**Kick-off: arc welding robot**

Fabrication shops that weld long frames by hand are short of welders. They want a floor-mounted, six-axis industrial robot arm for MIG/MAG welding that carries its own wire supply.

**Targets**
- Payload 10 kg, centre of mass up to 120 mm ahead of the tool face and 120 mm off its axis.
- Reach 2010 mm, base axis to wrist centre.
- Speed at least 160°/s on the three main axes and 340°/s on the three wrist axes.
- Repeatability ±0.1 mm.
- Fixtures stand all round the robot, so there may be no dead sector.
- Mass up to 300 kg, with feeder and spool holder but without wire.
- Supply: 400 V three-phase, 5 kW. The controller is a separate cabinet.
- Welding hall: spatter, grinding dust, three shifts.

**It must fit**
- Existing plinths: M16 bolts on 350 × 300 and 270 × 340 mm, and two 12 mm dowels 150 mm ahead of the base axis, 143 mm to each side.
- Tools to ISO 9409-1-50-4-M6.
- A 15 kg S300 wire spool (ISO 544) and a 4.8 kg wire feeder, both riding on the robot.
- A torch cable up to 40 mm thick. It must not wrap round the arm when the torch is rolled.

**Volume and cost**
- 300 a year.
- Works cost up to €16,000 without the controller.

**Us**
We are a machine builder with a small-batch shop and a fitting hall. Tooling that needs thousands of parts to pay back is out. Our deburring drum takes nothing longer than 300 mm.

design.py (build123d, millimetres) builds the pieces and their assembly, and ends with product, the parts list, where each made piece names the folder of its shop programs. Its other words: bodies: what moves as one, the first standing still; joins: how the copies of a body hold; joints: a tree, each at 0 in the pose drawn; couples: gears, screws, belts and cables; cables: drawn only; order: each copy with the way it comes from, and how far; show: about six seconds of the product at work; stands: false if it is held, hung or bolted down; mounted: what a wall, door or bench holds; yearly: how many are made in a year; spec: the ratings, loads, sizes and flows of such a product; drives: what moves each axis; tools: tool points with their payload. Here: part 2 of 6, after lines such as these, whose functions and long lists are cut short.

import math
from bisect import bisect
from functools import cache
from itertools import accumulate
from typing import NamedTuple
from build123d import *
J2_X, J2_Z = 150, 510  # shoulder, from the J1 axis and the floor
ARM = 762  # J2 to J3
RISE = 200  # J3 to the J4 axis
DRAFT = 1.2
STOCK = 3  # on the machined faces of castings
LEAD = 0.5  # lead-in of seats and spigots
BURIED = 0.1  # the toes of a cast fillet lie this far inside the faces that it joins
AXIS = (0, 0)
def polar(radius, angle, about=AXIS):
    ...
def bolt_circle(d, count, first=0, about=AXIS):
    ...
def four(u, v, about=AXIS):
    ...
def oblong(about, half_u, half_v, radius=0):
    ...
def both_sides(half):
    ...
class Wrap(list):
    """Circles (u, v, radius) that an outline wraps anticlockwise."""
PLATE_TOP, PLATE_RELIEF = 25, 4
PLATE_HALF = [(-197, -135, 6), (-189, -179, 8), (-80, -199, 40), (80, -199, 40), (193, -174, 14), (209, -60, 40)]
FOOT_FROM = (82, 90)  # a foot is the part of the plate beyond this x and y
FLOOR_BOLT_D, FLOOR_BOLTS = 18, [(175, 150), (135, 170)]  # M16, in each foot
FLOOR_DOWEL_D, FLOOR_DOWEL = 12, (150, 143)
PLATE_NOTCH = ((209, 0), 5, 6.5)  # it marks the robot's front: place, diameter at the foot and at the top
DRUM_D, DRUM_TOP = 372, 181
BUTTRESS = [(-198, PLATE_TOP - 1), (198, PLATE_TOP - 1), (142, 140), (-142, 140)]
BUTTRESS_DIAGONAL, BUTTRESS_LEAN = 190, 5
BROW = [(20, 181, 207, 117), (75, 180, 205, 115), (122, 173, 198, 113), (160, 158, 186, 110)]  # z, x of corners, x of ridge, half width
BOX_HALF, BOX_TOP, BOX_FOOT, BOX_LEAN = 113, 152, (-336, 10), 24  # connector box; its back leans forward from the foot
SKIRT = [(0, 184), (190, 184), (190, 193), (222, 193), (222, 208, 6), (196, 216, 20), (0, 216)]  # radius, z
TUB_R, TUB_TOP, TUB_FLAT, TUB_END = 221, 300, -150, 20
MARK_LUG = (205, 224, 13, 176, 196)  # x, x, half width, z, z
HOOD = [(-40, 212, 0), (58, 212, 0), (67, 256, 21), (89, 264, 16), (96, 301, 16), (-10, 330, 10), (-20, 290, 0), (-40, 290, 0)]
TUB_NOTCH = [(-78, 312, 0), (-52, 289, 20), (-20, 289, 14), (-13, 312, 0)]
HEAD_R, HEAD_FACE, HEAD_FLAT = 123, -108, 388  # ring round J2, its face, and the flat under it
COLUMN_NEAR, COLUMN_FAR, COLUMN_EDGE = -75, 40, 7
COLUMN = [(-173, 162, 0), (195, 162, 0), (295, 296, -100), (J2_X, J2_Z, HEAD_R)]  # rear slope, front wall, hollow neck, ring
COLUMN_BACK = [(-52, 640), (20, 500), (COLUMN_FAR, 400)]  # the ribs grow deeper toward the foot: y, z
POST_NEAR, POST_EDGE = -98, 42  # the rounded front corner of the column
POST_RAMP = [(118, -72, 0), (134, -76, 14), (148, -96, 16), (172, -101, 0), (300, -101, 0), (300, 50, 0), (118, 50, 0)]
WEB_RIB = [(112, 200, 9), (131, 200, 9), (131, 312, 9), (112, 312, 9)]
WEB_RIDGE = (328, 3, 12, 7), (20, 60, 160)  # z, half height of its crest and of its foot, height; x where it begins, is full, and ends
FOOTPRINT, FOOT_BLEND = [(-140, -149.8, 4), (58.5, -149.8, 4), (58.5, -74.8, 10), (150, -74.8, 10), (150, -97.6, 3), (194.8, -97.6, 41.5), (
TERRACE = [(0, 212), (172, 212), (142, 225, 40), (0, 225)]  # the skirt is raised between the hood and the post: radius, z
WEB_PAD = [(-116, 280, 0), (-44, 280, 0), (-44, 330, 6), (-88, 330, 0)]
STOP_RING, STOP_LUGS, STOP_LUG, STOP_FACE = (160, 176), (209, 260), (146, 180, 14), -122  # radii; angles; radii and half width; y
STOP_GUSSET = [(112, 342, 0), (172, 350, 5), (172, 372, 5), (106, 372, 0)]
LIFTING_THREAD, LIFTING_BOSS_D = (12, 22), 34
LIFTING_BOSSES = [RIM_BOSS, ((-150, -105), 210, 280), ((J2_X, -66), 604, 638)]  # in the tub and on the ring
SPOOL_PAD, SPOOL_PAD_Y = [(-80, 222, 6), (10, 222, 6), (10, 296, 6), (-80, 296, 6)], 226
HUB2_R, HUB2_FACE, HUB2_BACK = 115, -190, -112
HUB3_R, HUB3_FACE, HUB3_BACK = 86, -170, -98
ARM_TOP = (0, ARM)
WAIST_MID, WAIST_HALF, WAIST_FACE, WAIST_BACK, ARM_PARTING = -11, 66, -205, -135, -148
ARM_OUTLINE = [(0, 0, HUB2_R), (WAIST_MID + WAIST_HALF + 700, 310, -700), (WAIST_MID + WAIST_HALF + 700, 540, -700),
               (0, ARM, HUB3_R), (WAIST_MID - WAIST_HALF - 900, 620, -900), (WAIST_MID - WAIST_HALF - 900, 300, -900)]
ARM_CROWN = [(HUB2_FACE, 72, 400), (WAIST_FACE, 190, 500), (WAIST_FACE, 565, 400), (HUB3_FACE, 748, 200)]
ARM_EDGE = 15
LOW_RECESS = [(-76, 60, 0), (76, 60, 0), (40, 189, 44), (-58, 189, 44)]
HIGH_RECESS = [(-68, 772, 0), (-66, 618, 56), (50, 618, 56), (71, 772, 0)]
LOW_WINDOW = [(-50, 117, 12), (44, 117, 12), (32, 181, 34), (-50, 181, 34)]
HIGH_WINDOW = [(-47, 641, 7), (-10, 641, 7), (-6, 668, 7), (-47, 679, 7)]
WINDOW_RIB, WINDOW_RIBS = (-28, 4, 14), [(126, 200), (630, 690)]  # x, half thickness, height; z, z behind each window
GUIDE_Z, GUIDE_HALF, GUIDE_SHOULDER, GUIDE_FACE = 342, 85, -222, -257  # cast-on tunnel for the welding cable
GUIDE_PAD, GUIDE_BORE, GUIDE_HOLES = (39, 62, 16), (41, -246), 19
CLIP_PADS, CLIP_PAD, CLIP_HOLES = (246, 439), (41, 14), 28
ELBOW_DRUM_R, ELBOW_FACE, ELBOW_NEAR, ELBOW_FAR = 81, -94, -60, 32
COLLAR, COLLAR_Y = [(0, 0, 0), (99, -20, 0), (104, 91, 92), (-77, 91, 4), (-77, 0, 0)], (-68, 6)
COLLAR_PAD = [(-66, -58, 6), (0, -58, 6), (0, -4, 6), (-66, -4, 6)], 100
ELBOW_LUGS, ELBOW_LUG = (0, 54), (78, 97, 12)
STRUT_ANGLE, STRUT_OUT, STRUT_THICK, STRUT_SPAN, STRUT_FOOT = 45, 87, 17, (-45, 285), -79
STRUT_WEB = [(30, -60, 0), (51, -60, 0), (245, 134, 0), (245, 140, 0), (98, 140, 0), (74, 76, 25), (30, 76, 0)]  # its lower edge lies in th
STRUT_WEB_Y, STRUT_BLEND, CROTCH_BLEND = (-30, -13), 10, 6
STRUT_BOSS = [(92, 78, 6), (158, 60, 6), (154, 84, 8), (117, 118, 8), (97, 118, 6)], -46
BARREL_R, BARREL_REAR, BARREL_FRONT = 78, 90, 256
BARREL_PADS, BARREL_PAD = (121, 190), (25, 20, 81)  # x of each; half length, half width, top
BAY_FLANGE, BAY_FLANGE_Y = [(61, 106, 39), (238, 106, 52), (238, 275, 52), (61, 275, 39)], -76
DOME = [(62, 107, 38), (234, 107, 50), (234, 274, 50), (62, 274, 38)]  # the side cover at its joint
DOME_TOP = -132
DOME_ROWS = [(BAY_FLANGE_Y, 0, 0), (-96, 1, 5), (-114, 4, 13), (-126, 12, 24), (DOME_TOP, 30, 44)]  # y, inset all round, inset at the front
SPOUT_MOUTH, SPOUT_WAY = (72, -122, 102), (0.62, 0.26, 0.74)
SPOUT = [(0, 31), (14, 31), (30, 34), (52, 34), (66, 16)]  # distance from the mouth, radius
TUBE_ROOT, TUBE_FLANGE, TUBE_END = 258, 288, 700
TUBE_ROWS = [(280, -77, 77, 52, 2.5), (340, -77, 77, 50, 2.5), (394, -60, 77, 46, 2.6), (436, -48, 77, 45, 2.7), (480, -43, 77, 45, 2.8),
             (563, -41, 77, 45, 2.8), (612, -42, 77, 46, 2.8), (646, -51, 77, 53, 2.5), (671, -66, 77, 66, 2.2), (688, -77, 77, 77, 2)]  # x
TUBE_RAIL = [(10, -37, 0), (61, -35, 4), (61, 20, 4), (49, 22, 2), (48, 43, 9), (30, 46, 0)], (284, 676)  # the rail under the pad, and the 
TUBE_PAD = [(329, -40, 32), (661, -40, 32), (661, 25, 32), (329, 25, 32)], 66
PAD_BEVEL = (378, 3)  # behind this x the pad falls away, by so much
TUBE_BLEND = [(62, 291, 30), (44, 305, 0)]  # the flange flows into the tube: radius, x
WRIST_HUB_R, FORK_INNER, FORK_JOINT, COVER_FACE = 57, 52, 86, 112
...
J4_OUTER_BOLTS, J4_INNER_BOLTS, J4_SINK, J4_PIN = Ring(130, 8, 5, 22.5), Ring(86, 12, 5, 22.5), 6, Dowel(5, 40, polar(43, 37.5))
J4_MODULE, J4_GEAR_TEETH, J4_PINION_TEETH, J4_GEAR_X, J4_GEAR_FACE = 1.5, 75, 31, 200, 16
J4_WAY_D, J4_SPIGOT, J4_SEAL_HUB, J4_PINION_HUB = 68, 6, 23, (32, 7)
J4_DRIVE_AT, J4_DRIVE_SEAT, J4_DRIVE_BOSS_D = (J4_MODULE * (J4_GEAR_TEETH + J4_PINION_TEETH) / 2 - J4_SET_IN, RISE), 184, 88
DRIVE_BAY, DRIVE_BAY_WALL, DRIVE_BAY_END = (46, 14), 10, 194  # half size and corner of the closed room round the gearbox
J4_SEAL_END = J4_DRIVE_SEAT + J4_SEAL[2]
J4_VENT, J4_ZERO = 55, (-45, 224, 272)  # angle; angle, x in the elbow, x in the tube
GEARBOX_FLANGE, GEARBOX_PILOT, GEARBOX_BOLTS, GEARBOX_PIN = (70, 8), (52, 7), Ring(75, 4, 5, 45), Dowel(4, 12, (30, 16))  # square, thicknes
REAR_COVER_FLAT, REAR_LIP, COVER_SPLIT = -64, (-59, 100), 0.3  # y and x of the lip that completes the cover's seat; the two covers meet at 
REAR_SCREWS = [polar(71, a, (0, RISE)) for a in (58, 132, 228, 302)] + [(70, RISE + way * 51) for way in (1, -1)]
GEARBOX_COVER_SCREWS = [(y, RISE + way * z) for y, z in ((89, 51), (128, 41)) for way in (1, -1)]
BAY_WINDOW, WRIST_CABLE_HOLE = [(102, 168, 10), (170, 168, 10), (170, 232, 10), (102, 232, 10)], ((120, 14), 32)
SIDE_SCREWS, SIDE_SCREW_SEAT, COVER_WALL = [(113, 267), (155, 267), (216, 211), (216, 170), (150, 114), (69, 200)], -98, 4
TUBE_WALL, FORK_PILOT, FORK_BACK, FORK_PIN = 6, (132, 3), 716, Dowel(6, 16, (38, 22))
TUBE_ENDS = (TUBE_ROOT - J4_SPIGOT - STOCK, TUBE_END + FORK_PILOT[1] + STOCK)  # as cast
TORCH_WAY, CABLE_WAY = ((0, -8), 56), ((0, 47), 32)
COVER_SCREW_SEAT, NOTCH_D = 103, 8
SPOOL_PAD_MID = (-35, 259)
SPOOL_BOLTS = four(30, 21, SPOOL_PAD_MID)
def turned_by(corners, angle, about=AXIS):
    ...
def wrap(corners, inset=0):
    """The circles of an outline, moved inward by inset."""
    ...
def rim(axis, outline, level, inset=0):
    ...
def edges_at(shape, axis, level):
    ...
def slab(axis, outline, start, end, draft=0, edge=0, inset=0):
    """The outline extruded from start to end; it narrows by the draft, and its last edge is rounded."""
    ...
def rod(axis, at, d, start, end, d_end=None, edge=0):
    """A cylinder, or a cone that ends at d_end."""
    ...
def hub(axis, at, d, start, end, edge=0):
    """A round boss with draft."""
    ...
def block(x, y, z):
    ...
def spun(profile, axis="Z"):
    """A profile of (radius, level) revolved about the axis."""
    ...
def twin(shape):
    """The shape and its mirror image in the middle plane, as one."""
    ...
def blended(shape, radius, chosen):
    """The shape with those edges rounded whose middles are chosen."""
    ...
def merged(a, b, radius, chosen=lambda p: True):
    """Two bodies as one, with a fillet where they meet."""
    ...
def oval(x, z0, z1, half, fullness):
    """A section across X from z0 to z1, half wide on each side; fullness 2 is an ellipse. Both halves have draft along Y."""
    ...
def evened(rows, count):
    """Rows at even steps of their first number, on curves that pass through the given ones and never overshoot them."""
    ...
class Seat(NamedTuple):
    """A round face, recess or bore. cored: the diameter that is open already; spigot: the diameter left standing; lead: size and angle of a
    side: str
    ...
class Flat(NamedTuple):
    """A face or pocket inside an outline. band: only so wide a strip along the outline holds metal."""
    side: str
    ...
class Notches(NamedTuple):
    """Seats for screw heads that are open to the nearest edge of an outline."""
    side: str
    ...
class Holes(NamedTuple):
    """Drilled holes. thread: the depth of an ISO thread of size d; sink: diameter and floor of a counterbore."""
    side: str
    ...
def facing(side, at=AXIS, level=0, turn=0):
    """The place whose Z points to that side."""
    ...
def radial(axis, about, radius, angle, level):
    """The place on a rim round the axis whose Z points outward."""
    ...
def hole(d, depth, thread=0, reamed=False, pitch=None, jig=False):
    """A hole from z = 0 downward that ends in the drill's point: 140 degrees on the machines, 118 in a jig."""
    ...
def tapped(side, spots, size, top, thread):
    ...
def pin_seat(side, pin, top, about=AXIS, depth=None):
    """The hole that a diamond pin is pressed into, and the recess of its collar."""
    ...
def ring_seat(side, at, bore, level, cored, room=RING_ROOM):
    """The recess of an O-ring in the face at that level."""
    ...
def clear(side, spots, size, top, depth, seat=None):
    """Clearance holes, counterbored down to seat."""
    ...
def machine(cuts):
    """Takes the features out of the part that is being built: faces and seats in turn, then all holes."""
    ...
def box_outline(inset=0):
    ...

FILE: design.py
@cache
def base_skin():
    plate = slab("Z", both_sides(PLATE_HALF), PLATE_RELIEF, PLATE_TOP, DRAFT, 1.5)
    feet = slab("Z", both_sides(PLATE_HALF), PLATE_RELIEF, -STOCK, DRAFT)
    diamond = slab("Z", bolt_circle(2 * BUTTRESS_DIAGONAL * math.sqrt(2), 4), PLATE_TOP - 1, 140, BUTTRESS_LEAN)
    half_box = slab("Z", [(BOX_FOOT[0], -BOX_HALF), (-120, -BOX_HALF), (-120, BOX_HALF), (BOX_FOOT[0], BOX_HALF)], PLATE_RELIEF, BOX_TOP + 5, DRAFT)
    box = half_box & slab("Y", box_outline(), -130, 130)
    box = blended(box.solid(), 9, lambda p: abs(p.Y) > 100 and p.Z > BOX_FOOT[1] + 5 and p.X < -125)
    brow = Solid.make_loft([rim("Z", [(100, -half, 0), (x, 3 - half, 6), (ridge, 0, 30), (x, half - 3, 6), (100, half, 0)], z) for z, x, ridge, half in BROW])
    drum = merged(hub("Z", AXIS, DRUM_D, PLATE_RELIEF + 6, DRUM_TOP, 2), brow, 8, lambda p: 30 < p.Z < 150)
    with BuildPart() as skin:
        add(feet)
        add([block((-FOOT_FROM[0], FOOT_FROM[0]), (-300, 300), (-9, 9)), block((-300, 300), (-FOOT_FROM[1], FOOT_FROM[1]), (-9, 9))], mode=Mode.SUBTRACT)
        add(plate - rod("Z", *PLATE_NOTCH[:2], PLATE_RELIEF - 1, PLATE_TOP + 1, PLATE_NOTCH[2]))
        add(merged(drum, box, 12, lambda p: p.Z > PLATE_TOP))
        add(diamond & slab("X", BUTTRESS, -135, 135))
        add(panel_place() * slab("Z", oblong(AXIS, *PANEL_PAD), -4, PANEL_PROUD + STOCK))
    return skin.part


@cache
def turret_skin():
    column = slab("Y", Wrap(COLUMN), COLUMN_FAR, COLUMN_NEAR, edge=COLUMN_EDGE)
    column = merged(column, slab("Y", HOOD, COLUMN_NEAR + 2, TUB_FLAT - 2, edge=2), 9, lambda p: p.X > -15 and p.Z > 220 and abs(p.Y - COLUMN_NEAR) < 0.01)
    column = merged(column, slab("Y", WEB_RIB, COLUMN_NEAR + 2, COLUMN_NEAR - 22, 3, 4), 5)
    post = blended(slab("Y", Wrap(COLUMN), COLUMN_FAR - 1, POST_NEAR), POST_EDGE, lambda p: abs(p.Y - POST_NEAR) < 1e-3 and p.Z > 200)
    post = post.translate((0.5, 0, 0)) & slab("Z", POST_RAMP, 100, J2_Z - 20)
    head = rod("Y", (J2_X, J2_Z), 2 * HEAD_R + 1.6, COLUMN_NEAR + 15, HEAD_FACE, 2 * HEAD_R - 1, 3) & block((0, 300), (-200, 0), (HEAD_FLAT, 700))
    tub = hub("Z", AXIS, 2 * TUB_R, 200, TUB_TOP) & block((-300, TUB_END), (TUB_FLAT, 300), (0, 400))
    tub = tub.solid().chamfer(11, None, [e for e in edges_at(tub, "Z", TUB_TOP) if abs((e @ 0.5).Y - TUB_FLAT) < 1e-3])
    inner, outer = STOP_RING
    ends = [polar(400, a, (J2_X, J2_Z)) for a in STOP_LUGS]
    arc = rod("Y", (J2_X, J2_Z), 2 * outer, COLUMN_NEAR + 2, COLUMN_NEAR - 18, edge=3) - rod("Y", (J2_X, J2_Z), 2 * inner, 0, -120)
    near, far, half = STOP_LUG
    (ridge, crest, foot, proud), (begin, full, end) = WEB_RIDGE
    crest_y = COLUMN_NEAR - proud
    with BuildPart() as skin:
        add([column, post])
        add(slab("X", [*COLUMN_BACK, (COLUMN_FAR + 9, 400), (COLUMN_FAR + 9, 640)], -300, 300), mode=Mode.SUBTRACT)
        add(block((-300, 300), (-300, 300), (100, 205)), mode=Mode.SUBTRACT)
        add(head)
        add(slab("Y", WEB_PAD, COLUMN_NEAR + 9, COLUMN_NEAR - 5, 3))
        add(arc & slab("Y", [(J2_X, J2_Z), *ends], 0, -120))
        add([slab("Y", turned_by(oblong(((near + far) / 2, 0), (far - near) / 2, half, 4), a, (J2_X, J2_Z)), COLUMN_NEAR + 9, STOP_FACE, 0, 2) for a in STOP_LUGS])
        add(slab("Y", STOP_GUSSET, COLUMN_NEAR + 2, COLUMN_NEAR - 15, 5))
        add(tub - slab("Y", TUB_NOTCH, -200, -100))
        add(slab("Y", SPOOL_PAD, 195, SPOOL_PAD_Y + STOCK))
        add(merged(spun(SKIRT), slab("Z", FOOTPRINT, 200, 226), FOOT_BLEND))
        add(spun(TERRACE) & block((40, 160), (TUB_FLAT + 4, COLUMN_NEAR + 2), (200, 300)))
        add(slab("X", [(COLUMN_NEAR + 2, ridge - foot), (crest_y, ridge - crest, 4), (crest_y, ridge + crest, 4), (COLUMN_NEAR + 2, ridge + foot)], begin, end)
            & slab("Z", [(begin, COLUMN_NEAR + 2), (full, crest_y - 1), (end, crest_y - 1), (end, COLUMN_NEAR + 2)], 300, 400))
        x0, x1, half, z0, z1 = MARK_LUG
        add(slab("Z", oblong(((x0 + x1) / 2, 0), (x1 - x0) / 2, half, 3), z1, z0, 3, 2))
    return skin.part


def arm_crown(inset=0):
    """All that lies behind the outer face of the lower arm."""
    return slab("X", [(HUB2_FACE, -200), *ARM_CROWN, (HUB3_FACE, ARM + 200), (0, ARM + 200), (0, -200)], -200, 200, inset=inset)


def guide_body():
    half, high, corner = GUIDE_PAD
    foot = oblong((WAIST_MID, GUIDE_Z), WAIST_HALF + 2, GUIDE_HALF + 1, 4)
    levels = [rim("Y", foot, ARM_PARTING), rim("Y", foot, GUIDE_SHOULDER, 2), rim("Y", oblong((WAIST_MID, GUIDE_Z), half + 3, high + 3, corner), GUIDE_FACE + 3),
              rim("Y", oblong((WAIST_MID, GUIDE_Z), half, high, corner - 2), GUIDE_FACE)]
    return Solid.make_loft(levels, ruled=True)


@cache
def arm_skin():
    front = (slab("Y", Wrap(ARM_OUTLINE), ARM_PARTING, WAIST_FACE - 5, DRAFT) & arm_crown()).solid()
    front = front.fillet(ARM_EDGE, [e for e in front.edges() if max((e @ t).Y for t in (0, 1)) < ARM_PARTING - 1 and abs((e @ 0).Z - (e @ 1).Z) + abs((e @ 0.5).Z - (e @ 0).Z) > 1e-3])
    with BuildPart() as skin:
        add(front)
        add([slab("Y", LOW_RECESS, WAIST_FACE - 2, HUB2_FACE, 12), slab("Y", HIGH_RECESS, WAIST_FACE - 2, HUB3_FACE, 12)], mode=Mode.SUBTRACT)
        add(slab("Y", Wrap(ARM_OUTLINE), ARM_PARTING, WAIST_BACK, DRAFT, 8))
        add([hub("Y", AXIS, 2 * HUB2_R - 0.6, ARM_PARTING, HUB2_BACK + STOCK), hub("Y", ARM_TOP, 2 * HUB3_R - 0.6, ARM_PARTING, HUB3_BACK)])
        add(guide_body())
        add([slab("Y", oblong((WAIST_MID, z), *CLIP_PAD, CLIP_PAD[1] - 0.5), WAIST_FACE + 4, WAIST_FACE - 2.5, 5) for z in CLIP_PADS])
    return skin.part


def guide_tunnel():
    half, roof = GUIDE_BORE
    return slab("Z", [(WAIST_MID - half, WAIST_FACE - 0.5, 3), (WAIST_MID + half, WAIST_FACE - 0.5, 3), (WAIST_MID + half - 14, roof, 20), (WAIST_MID - half + 14, roof, 20)],
                GUIDE_Z - GUIDE_HALF - 1, GUIDE_Z + GUIDE_HALF + 1)


def crotch(circle, blend, start, end, way=1):
    """The fillet between the strut's flange and a round body (x, z, radius) that it runs into, ahead of the body or behind it."""
    (along, out, r), root = turned_by([circle], -STRUT_ANGLE)[0], STRUT_THICK - STRUT_OUT - BURIED
    centre = along + way * math.sqrt((r - BURIED + blend) ** 2 - (root + blend - out) ** 2), root + blend
    wedge = slab("Y", [(along, out), (along, root - 8), (centre[0], root - 8), centre], start, end) - rod("Y", centre, 2 * blend, start, end)
    return wedge.rotate(Axis.Y, -STRUT_ANGLE)


@cache
def strut_web():
    """The web with its boss, and with its fillets at the collar, the bay and the barrel."""
    (near, far), (*about, r) = STRUT_WEB_Y, wrap(COLLAR)[2]
    half, toe, foot = (far - near) / 2 - BURIED, STRUT_BLEND + 2, RISE - BARREL_R + 2
    collar = spun([(r - toe, -half - toe), (r - BURIED, -half - toe), (r - BURIED, -half, STRUT_BLEND), (r + toe, -half),
                   (r + toe, half), (r - BURIED, half, STRUT_BLEND), (r - BURIED, half + toe), (r - toe, half + toe)])
    barrel = slab("X", [(near, foot + 5), (near, foot - toe), (far - BURIED, foot - toe), (far - BURIED, foot, STRUT_BLEND), (far + toe, foot - 1), (far + toe, foot + 5)], BARREL_REAR, BARREL_FRONT)
    web = merged(slab("Y", STRUT_WEB, far, near), slab("Y", STRUT_BOSS[0], near + 2, STRUT_BOSS[1], 5, 2), 6)
    bay = merged(slab("Y", STRUT_BOSS[0], far - 4, STRUT_BOSS[1] + BURIED, 0, 3, inset=2), slab("Y", BAY_FLANGE, far - 4, BAY_FLANGE_Y - STOCK), 8, lambda p: p.Y < far - 5)
    return web + bay + [fillet & slab("Y", STRUT_WEB, near - toe, far + toe) for fillet in (facing("+Y", about, (near + far) / 2) * collar, barrel)]


@cache
def elbow_skin():
    near, far, half = ELBOW_LUG
    (web_near, web_far), root = STRUT_WEB_Y, STRUT_THICK - STRUT_OUT
    section = [(ELBOW_NEAR, root, 6), (ELBOW_NEAR, -STRUT_OUT, 6), (ELBOW_FAR, -STRUT_OUT, 6), (ELBOW_FAR, root, 6),
               (web_far, root, STRUT_BLEND), (web_far, root + STRUT_BLEND + 1, 0), (web_near, root + STRUT_BLEND + 1, 0), (web_near, root, STRUT_BLEND)]
    strut = slab("X", section, *STRUT_SPAN).rotate(Axis.Y, -STRUT_ANGLE)
    with BuildPart() as skin:
        add(rod("Y", AXIS, 2 * ELBOW_DRUM_R, ELBOW_FAR + STOCK, ELBOW_FACE, edge=2))
        add(slab("Y", COLLAR, COLLAR_Y[1], COLLAR_Y[0], 0, 3))
        add(slab("Z", COLLAR_PAD[0], 85, COLLAR_PAD[1], 3, 1.5))
        add([slab("Y", turned_by(oblong(((near + far) / 2, 0), (far - near) / 2, half, 2), a), COLLAR_Y[0] + 4, ELBOW_FACE + 2, 3) for a in ELBOW_LUGS])
        add(strut & block((-100, BARREL_FRONT), (-100, 100), (STRUT_FOOT, 300)))
        add(strut_web())
        add(crotch(wrap(COLLAR)[2], STRUT_BLEND, ELBOW_NEAR + 2, COLLAR_Y[1]))
        add(crotch((*AXIS, ELBOW_DRUM_R), CROTCH_BLEND, ELBOW_NEAR + 2, ELBOW_FAR - 2))
        add([crotch(wrap(BAY_FLANGE)[1], CROTCH_BLEND, ELBOW_NEAR + 2, web_far - 4, way) for way in (1, -1)])
        add(rod("X", (0, RISE), 2 * BARREL_R, BARREL_REAR - STOCK, BARREL_FRONT + STOCK))
        add([slab("Z", oblong((x, 0), *BARREL_PAD[:2], 6), RISE + 60, RISE + BARREL_PAD[2], 3) for x in BARREL_PADS])
    return skin.part


def dome(wall=0):
    """The elbow's side cover without its spout, or the room in it."""
    rows = [(BAY_FLANGE_Y + STOCK + bool(wall), 0, 0)] + [(y + wall * (k / 4) ** 2, a, b) for k, (y, a, b) in enumerate(DOME_ROWS) if k]
    return Solid.make_loft([rim("Y", [(u - (b - a) * (u > 150), v, r + a * 0.6) for u, v, r in DOME], y, a + wall) for y, a, b in rows])


SPOUT_PLACE = Plane(SPOUT_MOUTH, x_dir=Vector(SPOUT_WAY).cross(Vector(0, -1, 0)).cross(Vector(SPOUT_WAY)), z_dir=SPOUT_WAY).location


def spout(wall=0):
    """The flared spout of the side cover, or the way through it."""
    rows = [(s - 8 * bool(wall and not k), r - wall) for k, (s, r) in enumerate(SPOUT)]
    side = Edge.make_spline([Vector(r, 0, s) for s, r in rows])
    ends = Wire.make_polygon([side @ 1, (0, 0, rows[-1][0]), (0, 0, rows[0][0]), side @ 0], close=False)
    return SPOUT_PLACE * Solid.revolve(Face(Wire([side, *ends.edges()])), 360, Axis.Z)


@cache
def side_cover_skin():
    with BuildPart() as skin:
        add(merged(dome(), spout(), 10))
        add(block((0, 300), (BAY_FLANGE_Y + STOCK, 0), (0, 300)), mode=Mode.SUBTRACT)
    return skin.part


def tube_loft(rows, wall=0):
    return Solid.make_loft([oval(x, z0 + wall, z1 - wall, half - wall, n) for x, z0, z1, half, n in evened(rows, 24)])


@cache
def tube_skin():
    (outline, face), (bevel, fall) = TUBE_PAD, PAD_BEVEL
    with BuildPart() as skin:
        add(tube_loft(TUBE_ROWS))
        add(spun([(0, TUBE_ENDS[0]), (BARREL_R, TUBE_ENDS[0]), (BARREL_R, TUBE_FLANGE - 3, 4), *TUBE_BLEND, (0, TUBE_BLEND[-1][1])], "X"))
        add(spun([(0, TUBE_END - 18), (BARREL_R + 0.5, TUBE_END - 14, 2), (BARREL_R + 0.5, TUBE_ENDS[1]), (0, TUBE_ENDS[1])], "X"))
        add(slab("X", [*TUBE_RAIL[0], *[(-y, z, r) for y, z, r in TUBE_RAIL[0][::-1]]], *TUBE_RAIL[1]))
        add(twin(slab("Y", outline, 0, face, DRAFT, 2) - slab("Z", [(outline[0][0], face - fall), (2 * bevel - outline[0][0], face + fall), (outline[0][0], face + fall)], -60, 60)))
    return skin.part


@cache
def fork_skin():
    with BuildPart() as skin:
        add(rod("X", AXIS, 2 * BARREL_R + 1, TUBE_END - STOCK, 870) & slab("Y", ARCH, -100, 100))
        add(twin(slab("Y", wrap(Wrap(BEAM), -3), 0, FORK_JOINT + STOCK, DRAFT)))
        add([slab("Z", oblong((x, side * 70), 11, 11, 4), z - math.copysign(12, z), z + math.copysign(4, z), 3) for x, z in FORK_PADS for side in (1, -1)])
    return skin.part


def cover_body(wall=0):
    """The fork's near cover, or the room in it."""
    rear, front, fall, dip = COVER_BEVEL
    face = [(690, -COVER_FACE + fall * 1.5), (rear, -COVER_FACE, 40), (front, -COVER_FACE, 300), (1150, -COVER_FACE + dip), (1150, 0), (690, 0)]
    body = (slab("Y", Wrap(BEAM), -FORK_JOINT + STOCK + bool(wall), -COVER_FACE - 5, 2, inset=wall) & slab("Z", face, -200, 200, inset=wall)).solid()
    outer = [e for e in body.edges() if max((e @ t).Y for t in (0, 1)) < -FORK_JOINT and abs((e @ 0).X - (e @ 1).X) + abs((e @ 0.5).X - (e @ 0).X) > 1e-3 or
             max((e @ t).Y for t in (0, 1)) < -FORK_JOINT and (e @ 0.5).X < 715]
    return body.fillet(2 if wall else 5, outer)


@cache
def wrist_skin():
    front = WRIST_FRONT + STOCK
    with BuildPart() as skin:
        add(twin(slab("Y", [(front, -WRIST_R, 0), (front, WRIST_R, 0), (-WRIST_R, WRIST_R, WRIST_R - 1), (-WRIST_R, -WRIST_R, WRIST_R - 1)], 0, WRIST_HALF, DRAFT)))
        chamfer([e for e in skin.edges() if abs(abs((e @ 0.5).Y) - WRIST_HALF) < 1e-3 and (e @ 0.5).X < WRIST_FRONT - 3], WRIST_CHAMFER)
    return skin.part


# ================================================================ castings: as poured, and as machined
def panel_place():
    """The middle of the connector box's back: Z points out of it, X across the robot."""
    lean, (x, z) = math.radians(BOX_LEAN), BOX_FOOT
    rise = (BOX_TOP - z) / 2 - 2
    return Plane((x + rise * math.tan(lean), 0, z + rise), x_dir=(0, 1, 0), z_dir=(-math.cos(lean), 0, math.sin(lean))).location


BASE_BOSSES = [(BASE_CLIP, BASE_CLIP_Z), (BASE_EARTH, BASE_EARTH_Z)]


@cache
def base_room():
    with BuildPart() as room:
        add(rod("Z", AXIS, BASE_ROOM_D, -STOCK - 5, DECK_UNDER - STOCK, edge=8))
        add(slab("Y", box_outline(BASE_WALL), BASE_WALL - BOX_HALF + 2, BOX_HALF - BASE_WALL - 2) & block((-400, -125), (-200, 200), (0, 200)))
        add(rod("Z", AXIS, BASE_ROOM_D + 2 * BASE_WALL, DECK_UNDER - STOCK - 1, BOX_TOP), mode=Mode.SUBTRACT)
        add(rod("Z", AXIS, BASE_ROOM_D, DECK_UNDER - 20, DECK_UNDER - STOCK, edge=8))
        add(panel_place() * slab("Z", oblong(AXIS, *PANEL_WINDOW, 8), -BASE_WALL - 2, STOCK + 2))
        add([hub("Z", at, CLIP_BOSS_D, DECK_UNDER, z - STOCK) for at, z in BASE_BOSSES], mode=Mode.SUBTRACT)
        add([hub("Z", at, J1_STOP_BOSS[0], BOX_TOP, J1_STOP_BOSS[1]) for at in J1_STOP_HOLES], mode=Mode.SUBTRACT)
        add(rod("Z", AXIS, J1_LINER_D - 2 * STOCK, DECK_UNDER - 10, DRUM_TOP))
        add(rod("Z", AXIS, BASE_ROOM_D, DRUM_TOP + 5, DECK_TOP, edge=8) - hub("Z", AXIS, DECK_BOSS, DECK_TOP - 1, J1_FACE + J1_PILOT + STOCK))
        add(slab("Z", turned_by(oblong(((DECK_BOSS + BASE_ROOM_D) / 4, 0), 42, J1_OUTLET_RIB[0]), J1_OUTLET), DECK_TOP - 1, J1_OUTLET_RIB[1]), mode=Mode.SUBTRACT)
    return room.part


FLOOR_SPOTS = [at for u, v in FLOOR_BOLTS for at in four(u, v)]

BASE_CUTS = [
    *[Flat("-Z", oblong(at, 80, 80, 12), -STOCK, 0) for at in four(FOOT_FROM[0] + 65, FOOT_FROM[1] + 65)],
    Seat("-Z", AXIS, J1.output_bolts.d + 28, DECK_UNDER - STOCK, DECK_UNDER, J1_LINER_D - 2 * STOCK),
    ring_seat("-Z", AXIS, LINER_RING, DECK_UNDER, J1_LINER_D - 2 * STOCK),
    *[cut for at, z in BASE_BOSSES for cut in (Seat("-Z", at, CLIP_BOSS_D + 4, z - STOCK, z), tapped("-Z", [at], 6, z, 13))],
    Seat("-Z", AXIS, BASE_FLOOR_D + 2, 0, BASE_FLOOR_Z, BASE_ROOM_D),
    tapped("-Z", BASE_FLOOR_SCREWS.spots(), BASE_FLOOR_SCREWS.size, BASE_FLOOR_Z, 8.5),
    Holes("-Z", FLOOR_SPOTS, FLOOR_BOLT_D, 0, PLATE_TOP + 1),
    Holes("-Z", four(*FLOOR_DOWEL)[::3], FLOOR_DOWEL_D, 0, PLATE_TOP + 3, reamed=True),
    clear("-Z", J1.output_bolts.spots(), 12, DECK_UNDER, J1_FACE + J1_PILOT + STOCK - DECK_UNDER + 1),
    tapped("-Z", J1_LINER_BOLTS.spots(), 5, DECK_UNDER, 13),
    Seat("+Z", AXIS, DECK_BOSS + 6, J1_FACE + J1_PILOT + STOCK, J1_FACE + J1_PILOT, J1.output[0] - 20),
    Seat("+Z", AXIS, J1.output[0], J1_FACE + J1_PILOT + STOCK, J1_FACE + J1_PILOT, J1_LINER_D - 2 * STOCK),
    Seat("+Z", AXIS, J1.output[0], J1_FACE + J1_PILOT, J1_FACE, J1_LINER_D - 2 * STOCK, fit=True),
    ring_seat("+Z", AXIS, FACE_RING, J1_FACE, J1_LINER_D - 2 * STOCK, OPEN_RING_ROOM),
    Seat("+Z", AXIS, J1_LINER_D, J1_FACE - RING_DEPTH, DECK_UNDER - 1, J1_LINER_D - 2 * STOCK, fit=True),
    *pin_seat("+Z", J1.output_pin, J1_FACE),
    Holes("+Z", [polar(J1.ways / 2, J1_OUTLET)], GREASE_WAY_D, J1_FACE - RING_DEPTH, J1_FACE - RING_DEPTH - J1_OUTLET_Z),
]
BASE_HOLDS = Holes("+Z", BASE_DRAINS, DRAIN_D, DECK_TOP, DECK_TOP - DECK_UNDER + STOCK + 1)
PANEL_SEAT_AT = panel_place() * Pos(0, 0, PANEL_PROUD)
BASE_JIG = [*[(PANEL_SEAT_AT * Pos(*at), 5, BASE_WALL + PANEL_PROUD + 2) for at in PANEL_SCREWS + BATTERY_SCREWS],
            *[(facing("+Z", at, BOX_TOP), 12, 17) for at in J1_STOP_HOLES]]  # place, thread size and depth of holes tapped in a jig


def on_drum(angle, z):
    return radial("Z", AXIS, DRUM_D / 2 - (z - PLATE_RELIEF - 6) * math.tan(math.radians(DRAFT)), angle, z)


# Grease goes in on one side of each reducer and comes out on the other. A port is its place and its depth.
BASE_ACCESS = [(on_drum(J1_OUTLET, J1_OUTLET_Z) * Pos(0, 0, 1), J1_OUTLET_SINK + 1)]
BASE_PORTS = [(on_drum(J1_OUTLET, J1_OUTLET_Z) * Pos(0, 0, -J1_OUTLET_SINK), (DRUM_D - J1.ways) / 2 - J1_OUTLET_SINK + 1)]
BASE_ZEROS = [on_drum(*J1_ZERO[:2])]


def jig_depth(size, thread):
    return thread + math.ceil(2 * CAP_SCREWS[size][0])


def jig(holes):
    add([place * hole(size, jig_depth(size, thread), thread, jig=True) for place, size, thread in holes], mode=Mode.SUBTRACT)


def zero_holes(places):
    add([place * hole(*ZERO_HOLE, reamed=True, jig=True) for place in places], mode=Mode.SUBTRACT)


def access_holes(ways):
    add([place * hole(PORT_ACCESS_D, depth, jig=True) for place, depth in ways], mode=Mode.SUBTRACT)


def grease_ports(ports):
    add([place * hole(PORT_D, depth, PORT_THREAD, pitch=PORT_PITCH, jig=True) for place, depth in ports], mode=Mode.SUBTRACT)


@cache
def base_casting():
    return base_skin() - base_room()


@cache
def make_base():
    with BuildPart() as base:
        add(base_casting())
        machine([BASE_HOLDS, *BASE_CUTS])
        add(PANEL_SEAT_AT * slab("Z", oblong(AXIS, *PANEL_PAD), 0, STOCK + 1, inset=-1), mode=Mode.SUBTRACT)
        jig(BASE_JIG)
        access_holes(BASE_ACCESS)
        grease_ports(BASE_PORTS)
        zero_holes(BASE_ZEROS)
    return base.part


SHOULDER = (J2_X, J2_Z)


@cache
def turret_casting():
    tub = rod("Z", AXIS, 2 * (TUB_R - TUB_WALL), 400, TUB_FLOOR, edge=5) & block((-300, TUB_END + 5), (TUB_FLAT + TUB_WALL + 2, 300), (0, 500))
    tub -= [slab("Y", Wrap(COLUMN), COLUMN_FAR, COLUMN_NEAR), slab("Y", WEB_PAD, COLUMN_NEAR + 9, COLUMN_NEAR - 5, 3), block((HOOD[-2][0], 100), (-200, COLUMN_NEAR), (0, 500))]
    with BuildPart() as turret:
        add(turret_skin())
        add(tub, mode=Mode.SUBTRACT)
        add(slab("Y", HOOD, COLUMN_NEAR - 8, TUB_FLAT + TUB_WALL, inset=9) + block((-45, -20), (TUB_FLAT + TUB_WALL + 2, COLUMN_NEAR - 8), (224, 280)), mode=Mode.SUBTRACT)
        add(slab("Y", column_pocket(), COLUMN_FAR + 5, COLUMN_NEAR + TURRET_WALL) & block((-300, 300), (-100, 100), (TUB_FLOOR, 700)), mode=Mode.SUBTRACT)
        add(slab("Z", RIB_CUT, TUB_FLOOR, 700) & block((-170, 200), (-50, COLUMN_FAR + 1), (0, 700)), mode=Mode.SUBTRACT)
        add([hub("Z", at, LIFTING_BOSS_D, foot, top + STOCK) for at, foot, top in LIFTING_BOSSES])
        add(slab("Y", turned_by(oblong((J2_BOSS_D / 2 + 6, 0), 10, J2_INLET_RIB[0], 2), J2_INLET, SHOULDER), COLUMN_NEAR + 5, J2_INLET_RIB[1]))
        add(hub("Y", SHOULDER, J2_BOSS_D, COLUMN_NEAR + 5, J2_MOTOR_SEAT + STOCK))
        add([hub("Y", TURRET_CLIP, CLIP_BOSS_D, COLUMN_NEAR + 5, TURRET_CLIP_Y + STOCK), hub("Y", RISER_CLIP, CLIP_BOSS_D, COLUMN_NEAR + 5, RISER_CLIP_Y)])
        add([hub("Z", AXIS, GEAR_HOUSING[0], 210, GEAR_HOUSING[1], 6), hub("Z", AXIS, CENTRE_BOSS[0], 210, CENTRE_BOSS[1], 4)])
        add(slab("Z", oblong(J1_MOTOR_AT, 66, 65, 14), 210, J1_MOTOR_SEAT + STOCK, DRAFT))
        add(hub("Z", AXIS, J1.flange[0] + 12, 190, J1_SEAT - STOCK))
        add(turret_hollows(), mode=Mode.SUBTRACT)
    return turret.part


def column_pocket():
    (x0, z0, _), (x1, _, _), *circles = COLUMN
    return Wrap([(x0 + TURRET_WALL * 1.2, z0, 0), (x1 - TURRET_WALL, z0, 0), *wrap(Wrap(circles), TURRET_WALL)])


def turret_hollows():
    """What the cores leave open for the two reducers and the J1 pinion."""
    inner, outer, roof = SKIRT_RELIEF
    top, seal = J1_FACE + J1.body[2] + 2, LINER_SEAL[1] - 2 * STOCK
    below = spun([(0, 160), (J1.body[0] / 2 - STOCK, 160), (J1.body[0] / 2 - STOCK, top - STOCK), (J1_CHAMBER_D / 2, top - STOCK), (J1_CHAMBER_D / 2, J1_BEARING_Z - 1, 4),
                  (seal / 2, J1_BEARING_Z - 1), (seal / 2, J1_BEARING_Z + 18), (J1_LINER_D / 2 + 3, J1_BEARING_Z + 18), (J1_LINER_D / 2 + 3, 262), (0, 262)])
    relief = spun([(inner / 2 - 2, 180), (outer / 2 + 2, 180), (outer / 2, roof, 5), (inner / 2, roof, 5)])
    recess = rod("Y", SHOULDER, J2_RECESS[0], HEAD_FACE - 1, J2_RECESS[1]) + rod("Y", SHOULDER, J2.output[0] - 2 * STOCK, HEAD_FACE, J2_FACE - STOCK)
    recess += [rod("Y", SHOULDER, J2_CHAMBER[0], HEAD_FACE, J2_CHAMBER[1], edge=3), rod("Y", SHOULDER, 34, HEAD_FACE, 0)]
    return [below, relief, recess, rod("Z", J1_MOTOR_AT, 50, 270, J1_GEAR_Z + 2)]


TURRET_PORTS = [(facing("+Z", J1_INLET, GEAR_HOUSING[1]), GEAR_HOUSING[1] - J1_BEARING_Z + 2),
                (radial("Y", SHOULDER, HEAD_R, J2_INLET, J2_PORT_Y), HEAD_R - J2_CHAMBER[0] / 2 + 1)]
TURRET_ZEROS = [radial("Z", AXIS, SKIRT[3][0], J1_ZERO[0], J1_ZERO[2]), radial("Y", SHOULDER, HEAD_R, REARWARD, J2_ZERO[0])]
TURRET_JIG = [(facing("+Y", RISER_CLIP, RISER_CLIP_Y), 6, 13)]
TURRET_HOLDS = Holes("+Z", TUB_DRAINS, DRAIN_D, TUB_FLOOR, TUB_FLOOR - SKIRT_RELIEF[2] + 1)
LIFTING_CUTS = [cut for at, _, top in LIFTING_BOSSES for cut in (Seat("+Z", at, LIFTING_BOSS_D + 2, top + STOCK, top), tapped("+Z", [at], LIFTING_THREAD[0], top, LIFTING_THREAD[1]))]
TURRET_CUTS = [
    Seat("-Z", AXIS, J1.flange[0] + 18, J1_SEAT - STOCK, J1_SEAT, J1.body[0] - 2 * STOCK),
    ring_seat("-Z", AXIS, CASE_RING, J1_SEAT, J1.body[0] - 2 * STOCK),
    Seat("-Z", AXIS, J1.body[0], J1_SEAT + RING_DEPTH, J1_FACE + J1.body[2] + 2, J1_CHAMBER_D - 22, fit=True),
    Seat("-Z", AXIS, WHEEL_BEARING[1] + EASY, J1_BEARING_Z - 1, J1_BEARING_Z + WHEEL_BEARING[2] + J1_END_ROOM, LINER_SEAL[1] - 2 * STOCK, fit=True),
    Seat("-Z", AXIS, LINER_SEAL[1], J1_BEARING_Z + WHEEL_BEARING[2] + J1_END_ROOM, J1_BEARING_Z + WHEEL_BEARING[2] + LINER_SEAL[2] + 1, J1_LINER_D - 6, fit=True),
    tapped("-Z", J1.case_bolts.spots(), 10, J1_SEAT, 16),
    *pin_seat("-Z", J1.case_pin, J1_SEAT),
    Flat("+Z", oblong(J1_MOTOR_AT, 70, 68, 12), J1_MOTOR_SEAT + STOCK, J1_MOTOR_SEAT),
    ring_seat("+Z", J1_MOTOR_AT, MOTOR_RING, J1_MOTOR_SEAT, 50),
    Seat("+Z", J1_MOTOR_AT, MOTOR_3KW.spigot[0], J1_MOTOR_SEAT - RING_DEPTH, J1_MOTOR_SEAT - MOTOR_3KW.spigot[1] - 1, 50, fit=True),
    Seat("+Z", J1_MOTOR_AT, 56, J1_MOTOR_SEAT - MOTOR_3KW.spigot[1] - 1, J1_GEAR_Z - 2, 0),
    tapped("+Z", MOTOR_3KW.bolts.spots(J1_MOTOR_AT), 8, J1_MOTOR_SEAT, 16),
    Seat("-Y", SHOULDER, J2.body[0] + 4, J2_RECESS[1], J2_FACE - 4, J2.output[0] - 2 * STOCK),
    Seat("-Y", SHOULDER, J2.output[0], J2_FACE - 4, J2_FACE, J2_CHAMBER[0] - 10, fit=True),
    ring_seat("-Y", SHOULDER, FACE_RING, J2_FACE, J2_CHAMBER[0] - 4, OPEN_RING_ROOM),
    *pin_seat("-Y", J2.output_pin, J2_FACE, SHOULDER),
    Seat("+Y", SHOULDER, J2_BOSS_D + 2, J2_MOTOR_SEAT + STOCK, J2_MOTOR_SEAT, 34),
    Seat("+Y", SHOULDER, MOTOR_3KW.spigot[0], J2_MOTOR_SEAT, J2_MOTOR_SEAT - MOTOR_3KW.spigot[1] - 1, 34, fit=True),
    Seat("+Y", SHOULDER, INPUT_SEAL[1], J2_MOTOR_SEAT - MOTOR_3KW.spigot[1] - 1, J2_SEAL_Y, 34, fit=True),
    Seat("+Y", SHOULDER, 40, J2_SEAL_Y, J2_CHAMBER[1] - 1, 34),
    clear("+Y", J2.output_bolts.spots(SHOULDER), 10, J2_MOTOR_SEAT, J2_MOTOR_SEAT - J2_FACE + 1, J2_SCREW_SEAT),
    tapped("+Y", MOTOR_3KW.bolts.spots(SHOULDER), 8, J2_MOTOR_SEAT, 16),
    Seat("+Y", TURRET_CLIP, CLIP_BOSS_D + 4, TURRET_CLIP_Y + STOCK, TURRET_CLIP_Y),
    tapped("+Y", [TURRET_CLIP], 6, TURRET_CLIP_Y, 13),
    Flat("+Y", [(u, v, 12) for u, v, _ in oblong(SPOOL_PAD_MID, 52, 42)], SPOOL_PAD_Y + STOCK, SPOOL_PAD_Y),
    tapped("+Y", SPOOL_BOLTS, 8, SPOOL_PAD_Y, 14),
]


@cache
def make_turret():
    with BuildPart() as turret:
        add(turret_casting())
        machine([TURRET_HOLDS, *TURRET_CUTS, *LIFTING_CUTS])
        jig(TURRET_JIG)
        grease_ports(TURRET_PORTS)
        zero_holes(TURRET_ZEROS)
    return turret.part


@cache
def arm_room():
    x, half, height = WINDOW_RIB
    back = WAIST_BACK - ARM_WALL - 1
    with BuildPart() as room:
        add(slab("Y", Wrap(ARM_OUTLINE), back, WAIST_FACE, inset=ARM_WALL + 4) & arm_crown(ARM_WALL))
        add([slab("Y", LOW_RECESS, WAIST_FACE - 2, HUB2_FACE + ARM_WALL + 0.5, inset=-4), slab("Y", HIGH_RECESS, WAIST_FACE - 2, HUB3_FACE + ARM_WALL + 0.5, inset=-2)], mode=Mode.SUBTRACT)
        add([slab("Y", oblong((x, (z0 + z1) / 2), half, (z1 - z0) / 2, half - 0.5), back + 1, back - height, 3) for z0, z1 in WINDOW_RIBS], mode=Mode.SUBTRACT)
        add([slab("Y", LOW_WINDOW, HUB2_FACE + 12, WAIST_FACE - 3), slab("Y", HIGH_WINDOW, HUB3_FACE + 12, WAIST_FACE - 3)])
        add([rod("Y", AXIS, J2.body[0] - 2 * STOCK, back - 2, HUB2_BACK + 8), rod("Y", ARM_TOP, J3.body[0] - 2 * STOCK, back - 2, HUB3_BACK + 5)])
        add(rod("Y", ARM_TOP, J3.flange[0] - STOCK, J3_SEAT + STOCK, HUB3_BACK + 5))
        add([rod("Y", at, HARNESS_HOLE_D - 2 * STOCK, back - 2, WAIST_BACK + 5) for at in HARNESS_HOLES])
    return room.part


class Dog(NamedTuple):
    """A block on the arm with a buffer on each flank. A flank lies parallel to the lug that its buffer meets:
    the lug's angle on the arm, and the side of it that the dog is on."""
    about: tuple
    flanks: list
    offset: float
    buffer: tuple  # radius, y

    def outline(self, *radii):
        return [corner for angle, side in self.flanks for corner in turned_by([(r, side * self.offset, 3) for r in radii[::side]], angle, self.about)]

    def body(self, radii, start, end):
        return slab("Y", self.outline(*radii), start, end, DRAFT, inset=(start - self.buffer[1]) * math.tan(math.radians(DRAFT)))

    def buffers(self):
        radius, y = self.buffer
        return [facing("-Y", self.about, y, angle) * facing("+Y" if side < 0 else "-Y", (radius, 0), side * self.offset) * Rot(side * DRAFT, 0, 0) for angle, side in self.flanks]


SHOULDER_DOG = Dog(AXIS, [(lug + stop, side) for lug, stop, side in zip(STOP_LUGS, J2_STOPS, (-1, 1))], STOP_LUG[2] + BUFFER_H, (sum(STOP_LUG[:2]) / 2, BUFFER_Y))
ELBOW_DOG = Dog(ARM_TOP, [(lug - stop, side) for lug, stop, side in zip(ELBOW_LUGS, J3_STOPS, (-1, 1))], ELBOW_LUG[2] + BUFFER_H, J3_BUFFER)
BUFFER_PLACES = SHOULDER_DOG.buffers() + ELBOW_DOG.buffers()
ARM_JIG = [(place, BUFFER_STUD[0], BUFFER_STUD[1] + 2) for place in BUFFER_PLACES]
ARM_ZEROS = [radial("Y", AXIS, HUB2_R, REARWARD, J2_ZERO[1]), radial("Y", ARM_TOP, HUB3_R, REARWARD, J3_ZERO[0])]
# The key reaches the outlet in each reducer's lid through the arm's wall: place and depth.
ARM_ACCESS = [(radial("Y", about, r + 1, REARWARD, face - unit.body[2] - LID_PORT), r + 1 - unit.lid[0] / 2)
              for about, r, face, unit in ((AXIS, HUB2_R, J2_FACE, J2), (ARM_TOP, HUB3_R, J3_FACE, J3))]
GROMMET_SCREWS = [(x + way * GROMMET_SCREW, z) for x, z in HARNESS_HOLES for way in (1, -1)]
OUTRIGGER_SPOTS = [(WAIST_MID + u, OUTRIGGER_Z + v) for u, v in OUTRIGGER_SCREWS]


def outrigger_pad(more):
    return oblong((WAIST_MID, OUTRIGGER_Z + OUTRIGGER_FOOT / 2 + 6), OUTRIGGER_HALF + more, OUTRIGGER_FOOT / 2 - 6 + more, 4 + more)


@cache
def arm_outside():
    (root, head, back), (low, high) = J3_DOG, J3_DOG_Y
    with BuildPart() as arm:
        add(arm_skin())
        add(SHOULDER_DOG.body(STOP_LUG[:2], WAIST_BACK - 2, DOG_END))
        add(ELBOW_DOG.body((root, back), ARM_PARTING, low))
        add(ELBOW_DOG.body((head, back), low, high))
        add(hub("Y", ARM_EARTH, CLIP_BOSS_D, WAIST_BACK - 2, ARM_EARTH_Y + STOCK))
        add(slab("Y", outrigger_pad(2), WAIST_BACK - 2, OUTRIGGER_Y + STOCK, 3))
    return arm.part


@cache
def arm_casting():
    return arm_outside() - arm_room() - guide_tunnel()


ARM_HOLDS = Holes("+Y", ARM_DRAINS, DRAIN_D, WAIST_BACK, ARM_WALL + 2)
ARM_CUTS = [
    Seat("+Y", AXIS, 2 * HUB2_R + 6, HUB2_BACK + STOCK, HUB2_BACK, J2.body[0] - 2 * STOCK),
    Seat("+Y", AXIS, J2.body[0], HUB2_BACK, J2_FACE - J2.body[2] - 1, J2.body[0] - 2 * STOCK, fit=True),
    tapped("+Y", J2.case_bolts.spots(), 8, HUB2_BACK, 18),
    *pin_seat("+Y", J2.case_pin, HUB2_BACK),
    Seat("+Y", ARM_TOP, J3.flange[0] + STOCK, HUB3_BACK, J3_SEAT, J3.body[0] - 2 * STOCK),
    Seat("+Y", ARM_TOP, J3.body[0], J3_SEAT, WAIST_BACK - ARM_WALL - 2, J3.body[0] - 2 * STOCK, fit=True),
    tapped("+Y", J3.case_bolts.spots(ARM_TOP), 6, J3_SEAT, 16),
    *pin_seat("+Y", J3.case_pin, J3_SEAT, ARM_TOP),
    *[Seat("+Y", at, HARNESS_HOLE_D, WAIST_BACK, WAIST_BACK - ARM_WALL - 2, HARNESS_HOLE_D - 2 * STOCK) for at in HARNESS_HOLES],
    tapped("+Y", GROMMET_SCREWS, 5, WAIST_BACK, ARM_WALL + 3),
    Seat("+Y", ARM_EARTH, CLIP_BOSS_D + 4, ARM_EARTH_Y + STOCK, ARM_EARTH_Y),
    tapped("+Y", [ARM_EARTH], 6, ARM_EARTH_Y, 13),
    Flat("+Y", outrigger_pad(7), OUTRIGGER_Y + STOCK, OUTRIGGER_Y),
    tapped("+Y", OUTRIGGER_SPOTS, 6, OUTRIGGER_Y, 13),
    tapped("-Y", [(WAIST_MID + way * CLIP_HOLES, z) for z in CLIP_PADS for way in (1, -1)], 6, WAIST_FACE - 2.5, 12),
    tapped("-Y", [(WAIST_MID + way * GUIDE_HOLES, GUIDE_Z) for way in (1, -1)], 6, GUIDE_FACE, 14),
]


@cache
def make_lower_arm():
    with BuildPart() as arm:
        add(arm_casting())
        machine([ARM_HOLDS, *ARM_CUTS])
        jig(ARM_JIG)
        access_holes(ARM_ACCESS)
        zero_holes(ARM_ZEROS)
    return arm.part


J4_AXIS = (0, RISE)


def drive_bay(wall=0):
    """The outline of the room round the J4 gearbox, which opens into the barrel."""
    (y, z), half, r = J4_DRIVE_AT, DRIVE_BAY[0] + wall, DRIVE_BAY[1] + wall
    return [(30, z - half, 0), (y + half, z - half, r), (y + half, z + half, r), (30, z + half, 0)]


@cache
def elbow_casting():
    bay = slab("Y", BAY_FLANGE, BAY_FLANGE_Y - STOCK - 1, -28, inset=12) & block((BARREL_REAR + 10, 300), (-100, 0), (0, 300))
    bay -= [rod("X", J4_AXIS, 2 * BARREL_R - 1, 0, 300), *[rod("Y", at, 14, -90, 0) for at in SIDE_SCREWS]]
    with BuildPart() as elbow:
        add(elbow_skin())
        add(block((40, BARREL_REAR - STOCK), (REAR_COVER_FLAT - 2, 0), (BAY_FLANGE[0][1] - 1, 300)), mode=Mode.SUBTRACT)
        add(rod("X", J4_DRIVE_AT, J4_DRIVE_BOSS_D, J4_DRIVE_SEAT - STOCK, BARREL_FRONT - 22, edge=10))
        add(slab("X", drive_bay(DRIVE_BAY_WALL), BARREL_REAR - STOCK, DRIVE_BAY_END, edge=6))
        add(slab("Y", FEEDER_LUG, STAY_Y - STOCK, LUG_FAR))
        add(hub("Y", ELBOW_CLIP, CLIP_BOSS_D, LUG_FAR - 1, ELBOW_CLIP_Y + STOCK))
        add(bay, mode=Mode.SUBTRACT)
        add(elbow_hollows(), mode=Mode.SUBTRACT)
    return elbow.part


def elbow_hollows():
    wall, opening = J4_DRIVE_SEAT - STOCK, J4_SEAL[1] / 2 - STOCK
    barrel = spun([(0, 80), (BARREL_ROOM_D / 2, 80), (BARREL_ROOM_D / 2, wall, 4), (opening, wall), (opening, J4_CHAMBER_FLOOR + STOCK),
                   (J4_CHAMBER_D / 2 - STOCK, J4_CHAMBER_FLOOR + STOCK), (J4_CHAMBER_D / 2 - STOCK, J4_BEARING_X + STOCK), (J4_BEARING[2] / 2 - STOCK, J4_BEARING_X + STOCK),
                   (J4_BEARING[2] / 2 - STOCK, 270), (0, 270)], "X").translate((0, 0, RISE))
    barrel -= block((0, REAR_LIP[1]), (-BARREL_R, REAR_LIP[0]), (0, 300))
    barrel += [slab("X", drive_bay(), 80, wall), slab("Y", BAY_WINDOW, -40, -90), rod("Z", *WRIST_CABLE_HOLE, RISE - 40, RISE - BARREL_R - 4),
               rod("X", J4_DRIVE_AT, GEARBOX_PILOT[0] - 2 * STOCK, wall - 1, J4_GEAR_X + J4_GEAR_FACE),
               slab("X", oblong((J4_CHAMBER_D / 2 - STOCK, RISE), 8, 9, 2), J4_CHAMBER_FLOOR + STOCK, J4_GEAR_X + J4_GEAR_FACE)]
    drum = rod("Y", AXIS, J3_ROOM_D, 50, J3_SCREW_SEAT + STOCK) + rod("Y", AXIS, J3.output[0] - 2 * STOCK, J3_FACE - STOCK, -100)
    low, high, wall = COLLAR_HOLLOW
    drum += [rod("Y", AXIS, *J3_HOLLOW), slab("Y", COLLAR, low, high, inset=wall) & block((-99, 60), (-99, 99), (20, 99))]
    return [barrel, drum - rod("Y", AXIS, J3_HUB_D + 2 * STOCK, J3_SCREW_SEAT, J3_HUB_FACE + STOCK) + rod("Y", AXIS, 34, 0, -100)]


J4_GEAR_MID = J4_GEAR_X + J4_GEAR_FACE / 2
ELBOW_PORTS = [(radial("Y", AXIS, ELBOW_DRUM_R, REARWARD, J3_PORT_Y), ELBOW_DRUM_R - J3_CHAMBER_D / 2 + 1),
               (radial("X", J4_DRIVE_AT, J4_DRIVE_BOSS_D / 2, 0, J4_GEAR_MID), (J4_DRIVE_BOSS_D - GEARBOX_PILOT[0]) / 2 + 1),
               (radial("X", J4_AXIS, BARREL_R, J4_VENT, J4_GEAR_MID), BARREL_R - J4_CHAMBER_D / 2 + 1)]
ELBOW_ZEROS = [radial("Y", AXIS, ELBOW_DRUM_R, REARWARD, J3_ZERO[1]), radial("X", J4_AXIS, BARREL_R, *J4_ZERO[:2])]

ELBOW_CUTS = [
    Seat("+Y", AXIS, 2 * ELBOW_DRUM_R + 12, ELBOW_FAR + STOCK, ELBOW_FAR, J3_ROOM_D),
    Seat("+Y", AXIS, MOTOR_1K5.spigot[0], ELBOW_FAR, ELBOW_FAR - MOTOR_1K5.spigot[1] - 1, J3_ROOM_D, fit=True),
    Seat("+Y", AXIS, J3_HUB_D + 10, J3_HUB_FACE + STOCK, J3_HUB_FACE, 34),
    Seat("+Y", AXIS, J3_ROOM_D - 2, J3_HUB_FACE, J3_SCREW_SEAT, spigot=J3_HUB_D),
    Seat("+Y", AXIS, INPUT_SEAL[1], J3_HUB_FACE, J3_HUB_FACE - INPUT_SEAL[2] - 1, 34, fit=True),
    tapped("+Y", MOTOR_1K5.bolts.spots(), 8, ELBOW_FAR, 20),
    Seat("+Y", ELBOW_CLIP, CLIP_BOSS_D + 4, ELBOW_CLIP_Y + STOCK, ELBOW_CLIP_Y),
    tapped("+Y", [ELBOW_CLIP], 6, ELBOW_CLIP_Y, 15),
    Seat("-Y", AXIS, J3.body[0] + 4, ELBOW_FACE, J3_FACE - 4, J3.output[0] - 2 * STOCK),
    Seat("-Y", AXIS, J3.output[0], J3_FACE - 4, J3_FACE, 34, fit=True),
    ring_seat("-Y", AXIS, J3_RING, J3_FACE, 34, OPEN_RING_ROOM),
    Seat("-Y", AXIS, J3_CHAMBER_D, J3_FACE + RING_DEPTH, J3_HUB_FACE - INPUT_SEAL[2], 34),
    clear("-Y", J3.output_bolts.spots(), J3.output_bolts.size, J3_FACE, J3_SCREW_SEAT - J3_FACE + 1),
    *pin_seat("-Y", J3.output_pin, J3_FACE),
    Flat("-Y", wrap(BAY_FLANGE, -4), BAY_FLANGE_Y - STOCK, BAY_FLANGE_Y),
    tapped("-Y", SIDE_SCREWS, 4, BAY_FLANGE_Y, 9.5),
    Flat("-Y", oblong((-109, 24), 24, 40, 11), STAY_Y - STOCK, STAY_Y),
    tapped("-Y", STAY_SCREWS, 8, STAY_Y, 17),
    Seat("+X", J4_AXIS, 2 * BARREL_R + 6, BARREL_FRONT + STOCK, BARREL_FRONT, J4_BEARING[2] - 2 * STOCK),
    Seat("+X", J4_AXIS, J4_BEARING[2], BARREL_FRONT, J4_BEARING_X, J4_CHAMBER_D - 2 * STOCK, fit=True),
    Seat("+X", J4_AXIS, J4_CHAMBER_D, J4_BEARING_X, J4_CHAMBER_FLOOR, J4_SEAL[1] - 2 * STOCK),
    Seat("+X", J4_AXIS, J4_HEAD_ROOM_D, J4_CHAMBER_FLOOR, J4_SEAL_END, J4_SEAL[1] - 2 * STOCK),
    Seat("+X", J4_AXIS, J4_SEAL[1] - LEAD, J4_SEAL_END, J4_DRIVE_SEAT - STOCK - 1, J4_SEAL[1] - 2 * STOCK),
    tapped("+X", J4_OUTER_BOLTS.spots(J4_AXIS), 5, J4_BEARING_X, 13.5),
    Flat("-X", [(REAR_COVER_FLAT - 1, RISE - 84, 11), (142, RISE - 84, 11), (142, RISE + 84, 11), (REAR_COVER_FLAT - 1, RISE + 84, 11)], BARREL_REAR - STOCK, BARREL_REAR),
    Flat("-X", oblong(J4_DRIVE_AT, GEARBOX_FLANGE[0] / 2 + 3, GEARBOX_FLANGE[0] / 2 + 3, 11), J4_DRIVE_SEAT - STOCK, J4_DRIVE_SEAT),
    Seat("-X", J4_AXIS, J4_SEAL[1] + 6, J4_DRIVE_SEAT - STOCK, J4_DRIVE_SEAT, J4_SEAL[1] - 2 * STOCK),
    Seat("-X", J4_AXIS, J4_SEAL[1], J4_DRIVE_SEAT, J4_SEAL_END + 1, J4_SEAL[1] - LEAD, fit=True),
    ring_seat("-X", J4_DRIVE_AT, FLANGE_RING, J4_DRIVE_SEAT, GEARBOX_PILOT[0] - 2 * STOCK, OPEN_RING_ROOM),
    Seat("-X", J4_DRIVE_AT, GEARBOX_PILOT[0], J4_DRIVE_SEAT + RING_DEPTH, J4_GEAR_X + J4_GEAR_FACE + 3, fit=True),
    tapped("-X", GEARBOX_BOLTS.spots(J4_DRIVE_AT), GEARBOX_BOLTS.size, J4_DRIVE_SEAT, 9),
    *pin_seat("-X", GEARBOX_PIN, J4_DRIVE_SEAT, J4_DRIVE_AT),
    tapped("-X", REAR_SCREWS + GEARBOX_COVER_SCREWS, 4, BARREL_REAR, 11),
]


@cache
def make_elbow():
    with BuildPart() as elbow:
        add(elbow_casting())
        machine(ELBOW_CUTS)
        grease_ports(ELBOW_PORTS)
        zero_holes(ELBOW_ZEROS)
    return elbow.part


@cache
def side_cover_room():
    return (dome(COVER_WALL) - Notches("-Y", SIDE_SCREWS, DOME, NOTCH_D + 6, -140, -60).solids()) + (spout(COVER_WALL) & block((0, 300), (-300, BAY_FLANGE_Y - 6), (0, 300)))


@cache
def side_cover_casting():
    return side_cover_skin() - side_cover_room()


SIDE_COVER_CUTS = [
    Flat("+Y", wrap(DOME, -5), BAY_FLANGE_Y + STOCK, BAY_FLANGE_Y - GASKET_GAP, 32),
    clear("+Y", SIDE_SCREWS, 4, BAY_FLANGE_Y - GASKET_GAP, BAY_FLANGE_Y - SIDE_SCREW_SEAT + 0.5),
    Notches("-Y", SIDE_SCREWS, DOME, NOTCH_D, DOME_TOP - 1, SIDE_SCREW_SEAT),
]


@cache
def make_side_cover():
    with BuildPart() as cover:
        add(side_cover_casting())
        machine(SIDE_COVER_CUTS)
    return cover.part


@cache
def tube_room():
    with BuildPart() as room:
        add(tube_loft(TUBE_ROWS, TUBE_WALL) & block((TUBE_FLANGE - 4, TUBE_END - 24), (-100, 100), (-100, 100)))
        add(rod("X", AXIS, J4_WAY_D - 2 * STOCK, TUBE_ROOT - 15, TUBE_FLANGE + 10))
        add([rod("X", *way, TUBE_END - 40, TUBE_END + 15) for way in (TORCH_WAY, CABLE_WAY)])
    return room.part


@cache
def tube_casting():
    return tube_skin() - tube_room()


J4_PIN_IN = (J4_PIN.length - TUBE_ROOT + J4_BEARING_X) / 2  # it passes through the bearing's inner ring
TUBE_ZEROS = [radial("X", AXIS, BARREL_R, J4_ZERO[0], J4_ZERO[2])]
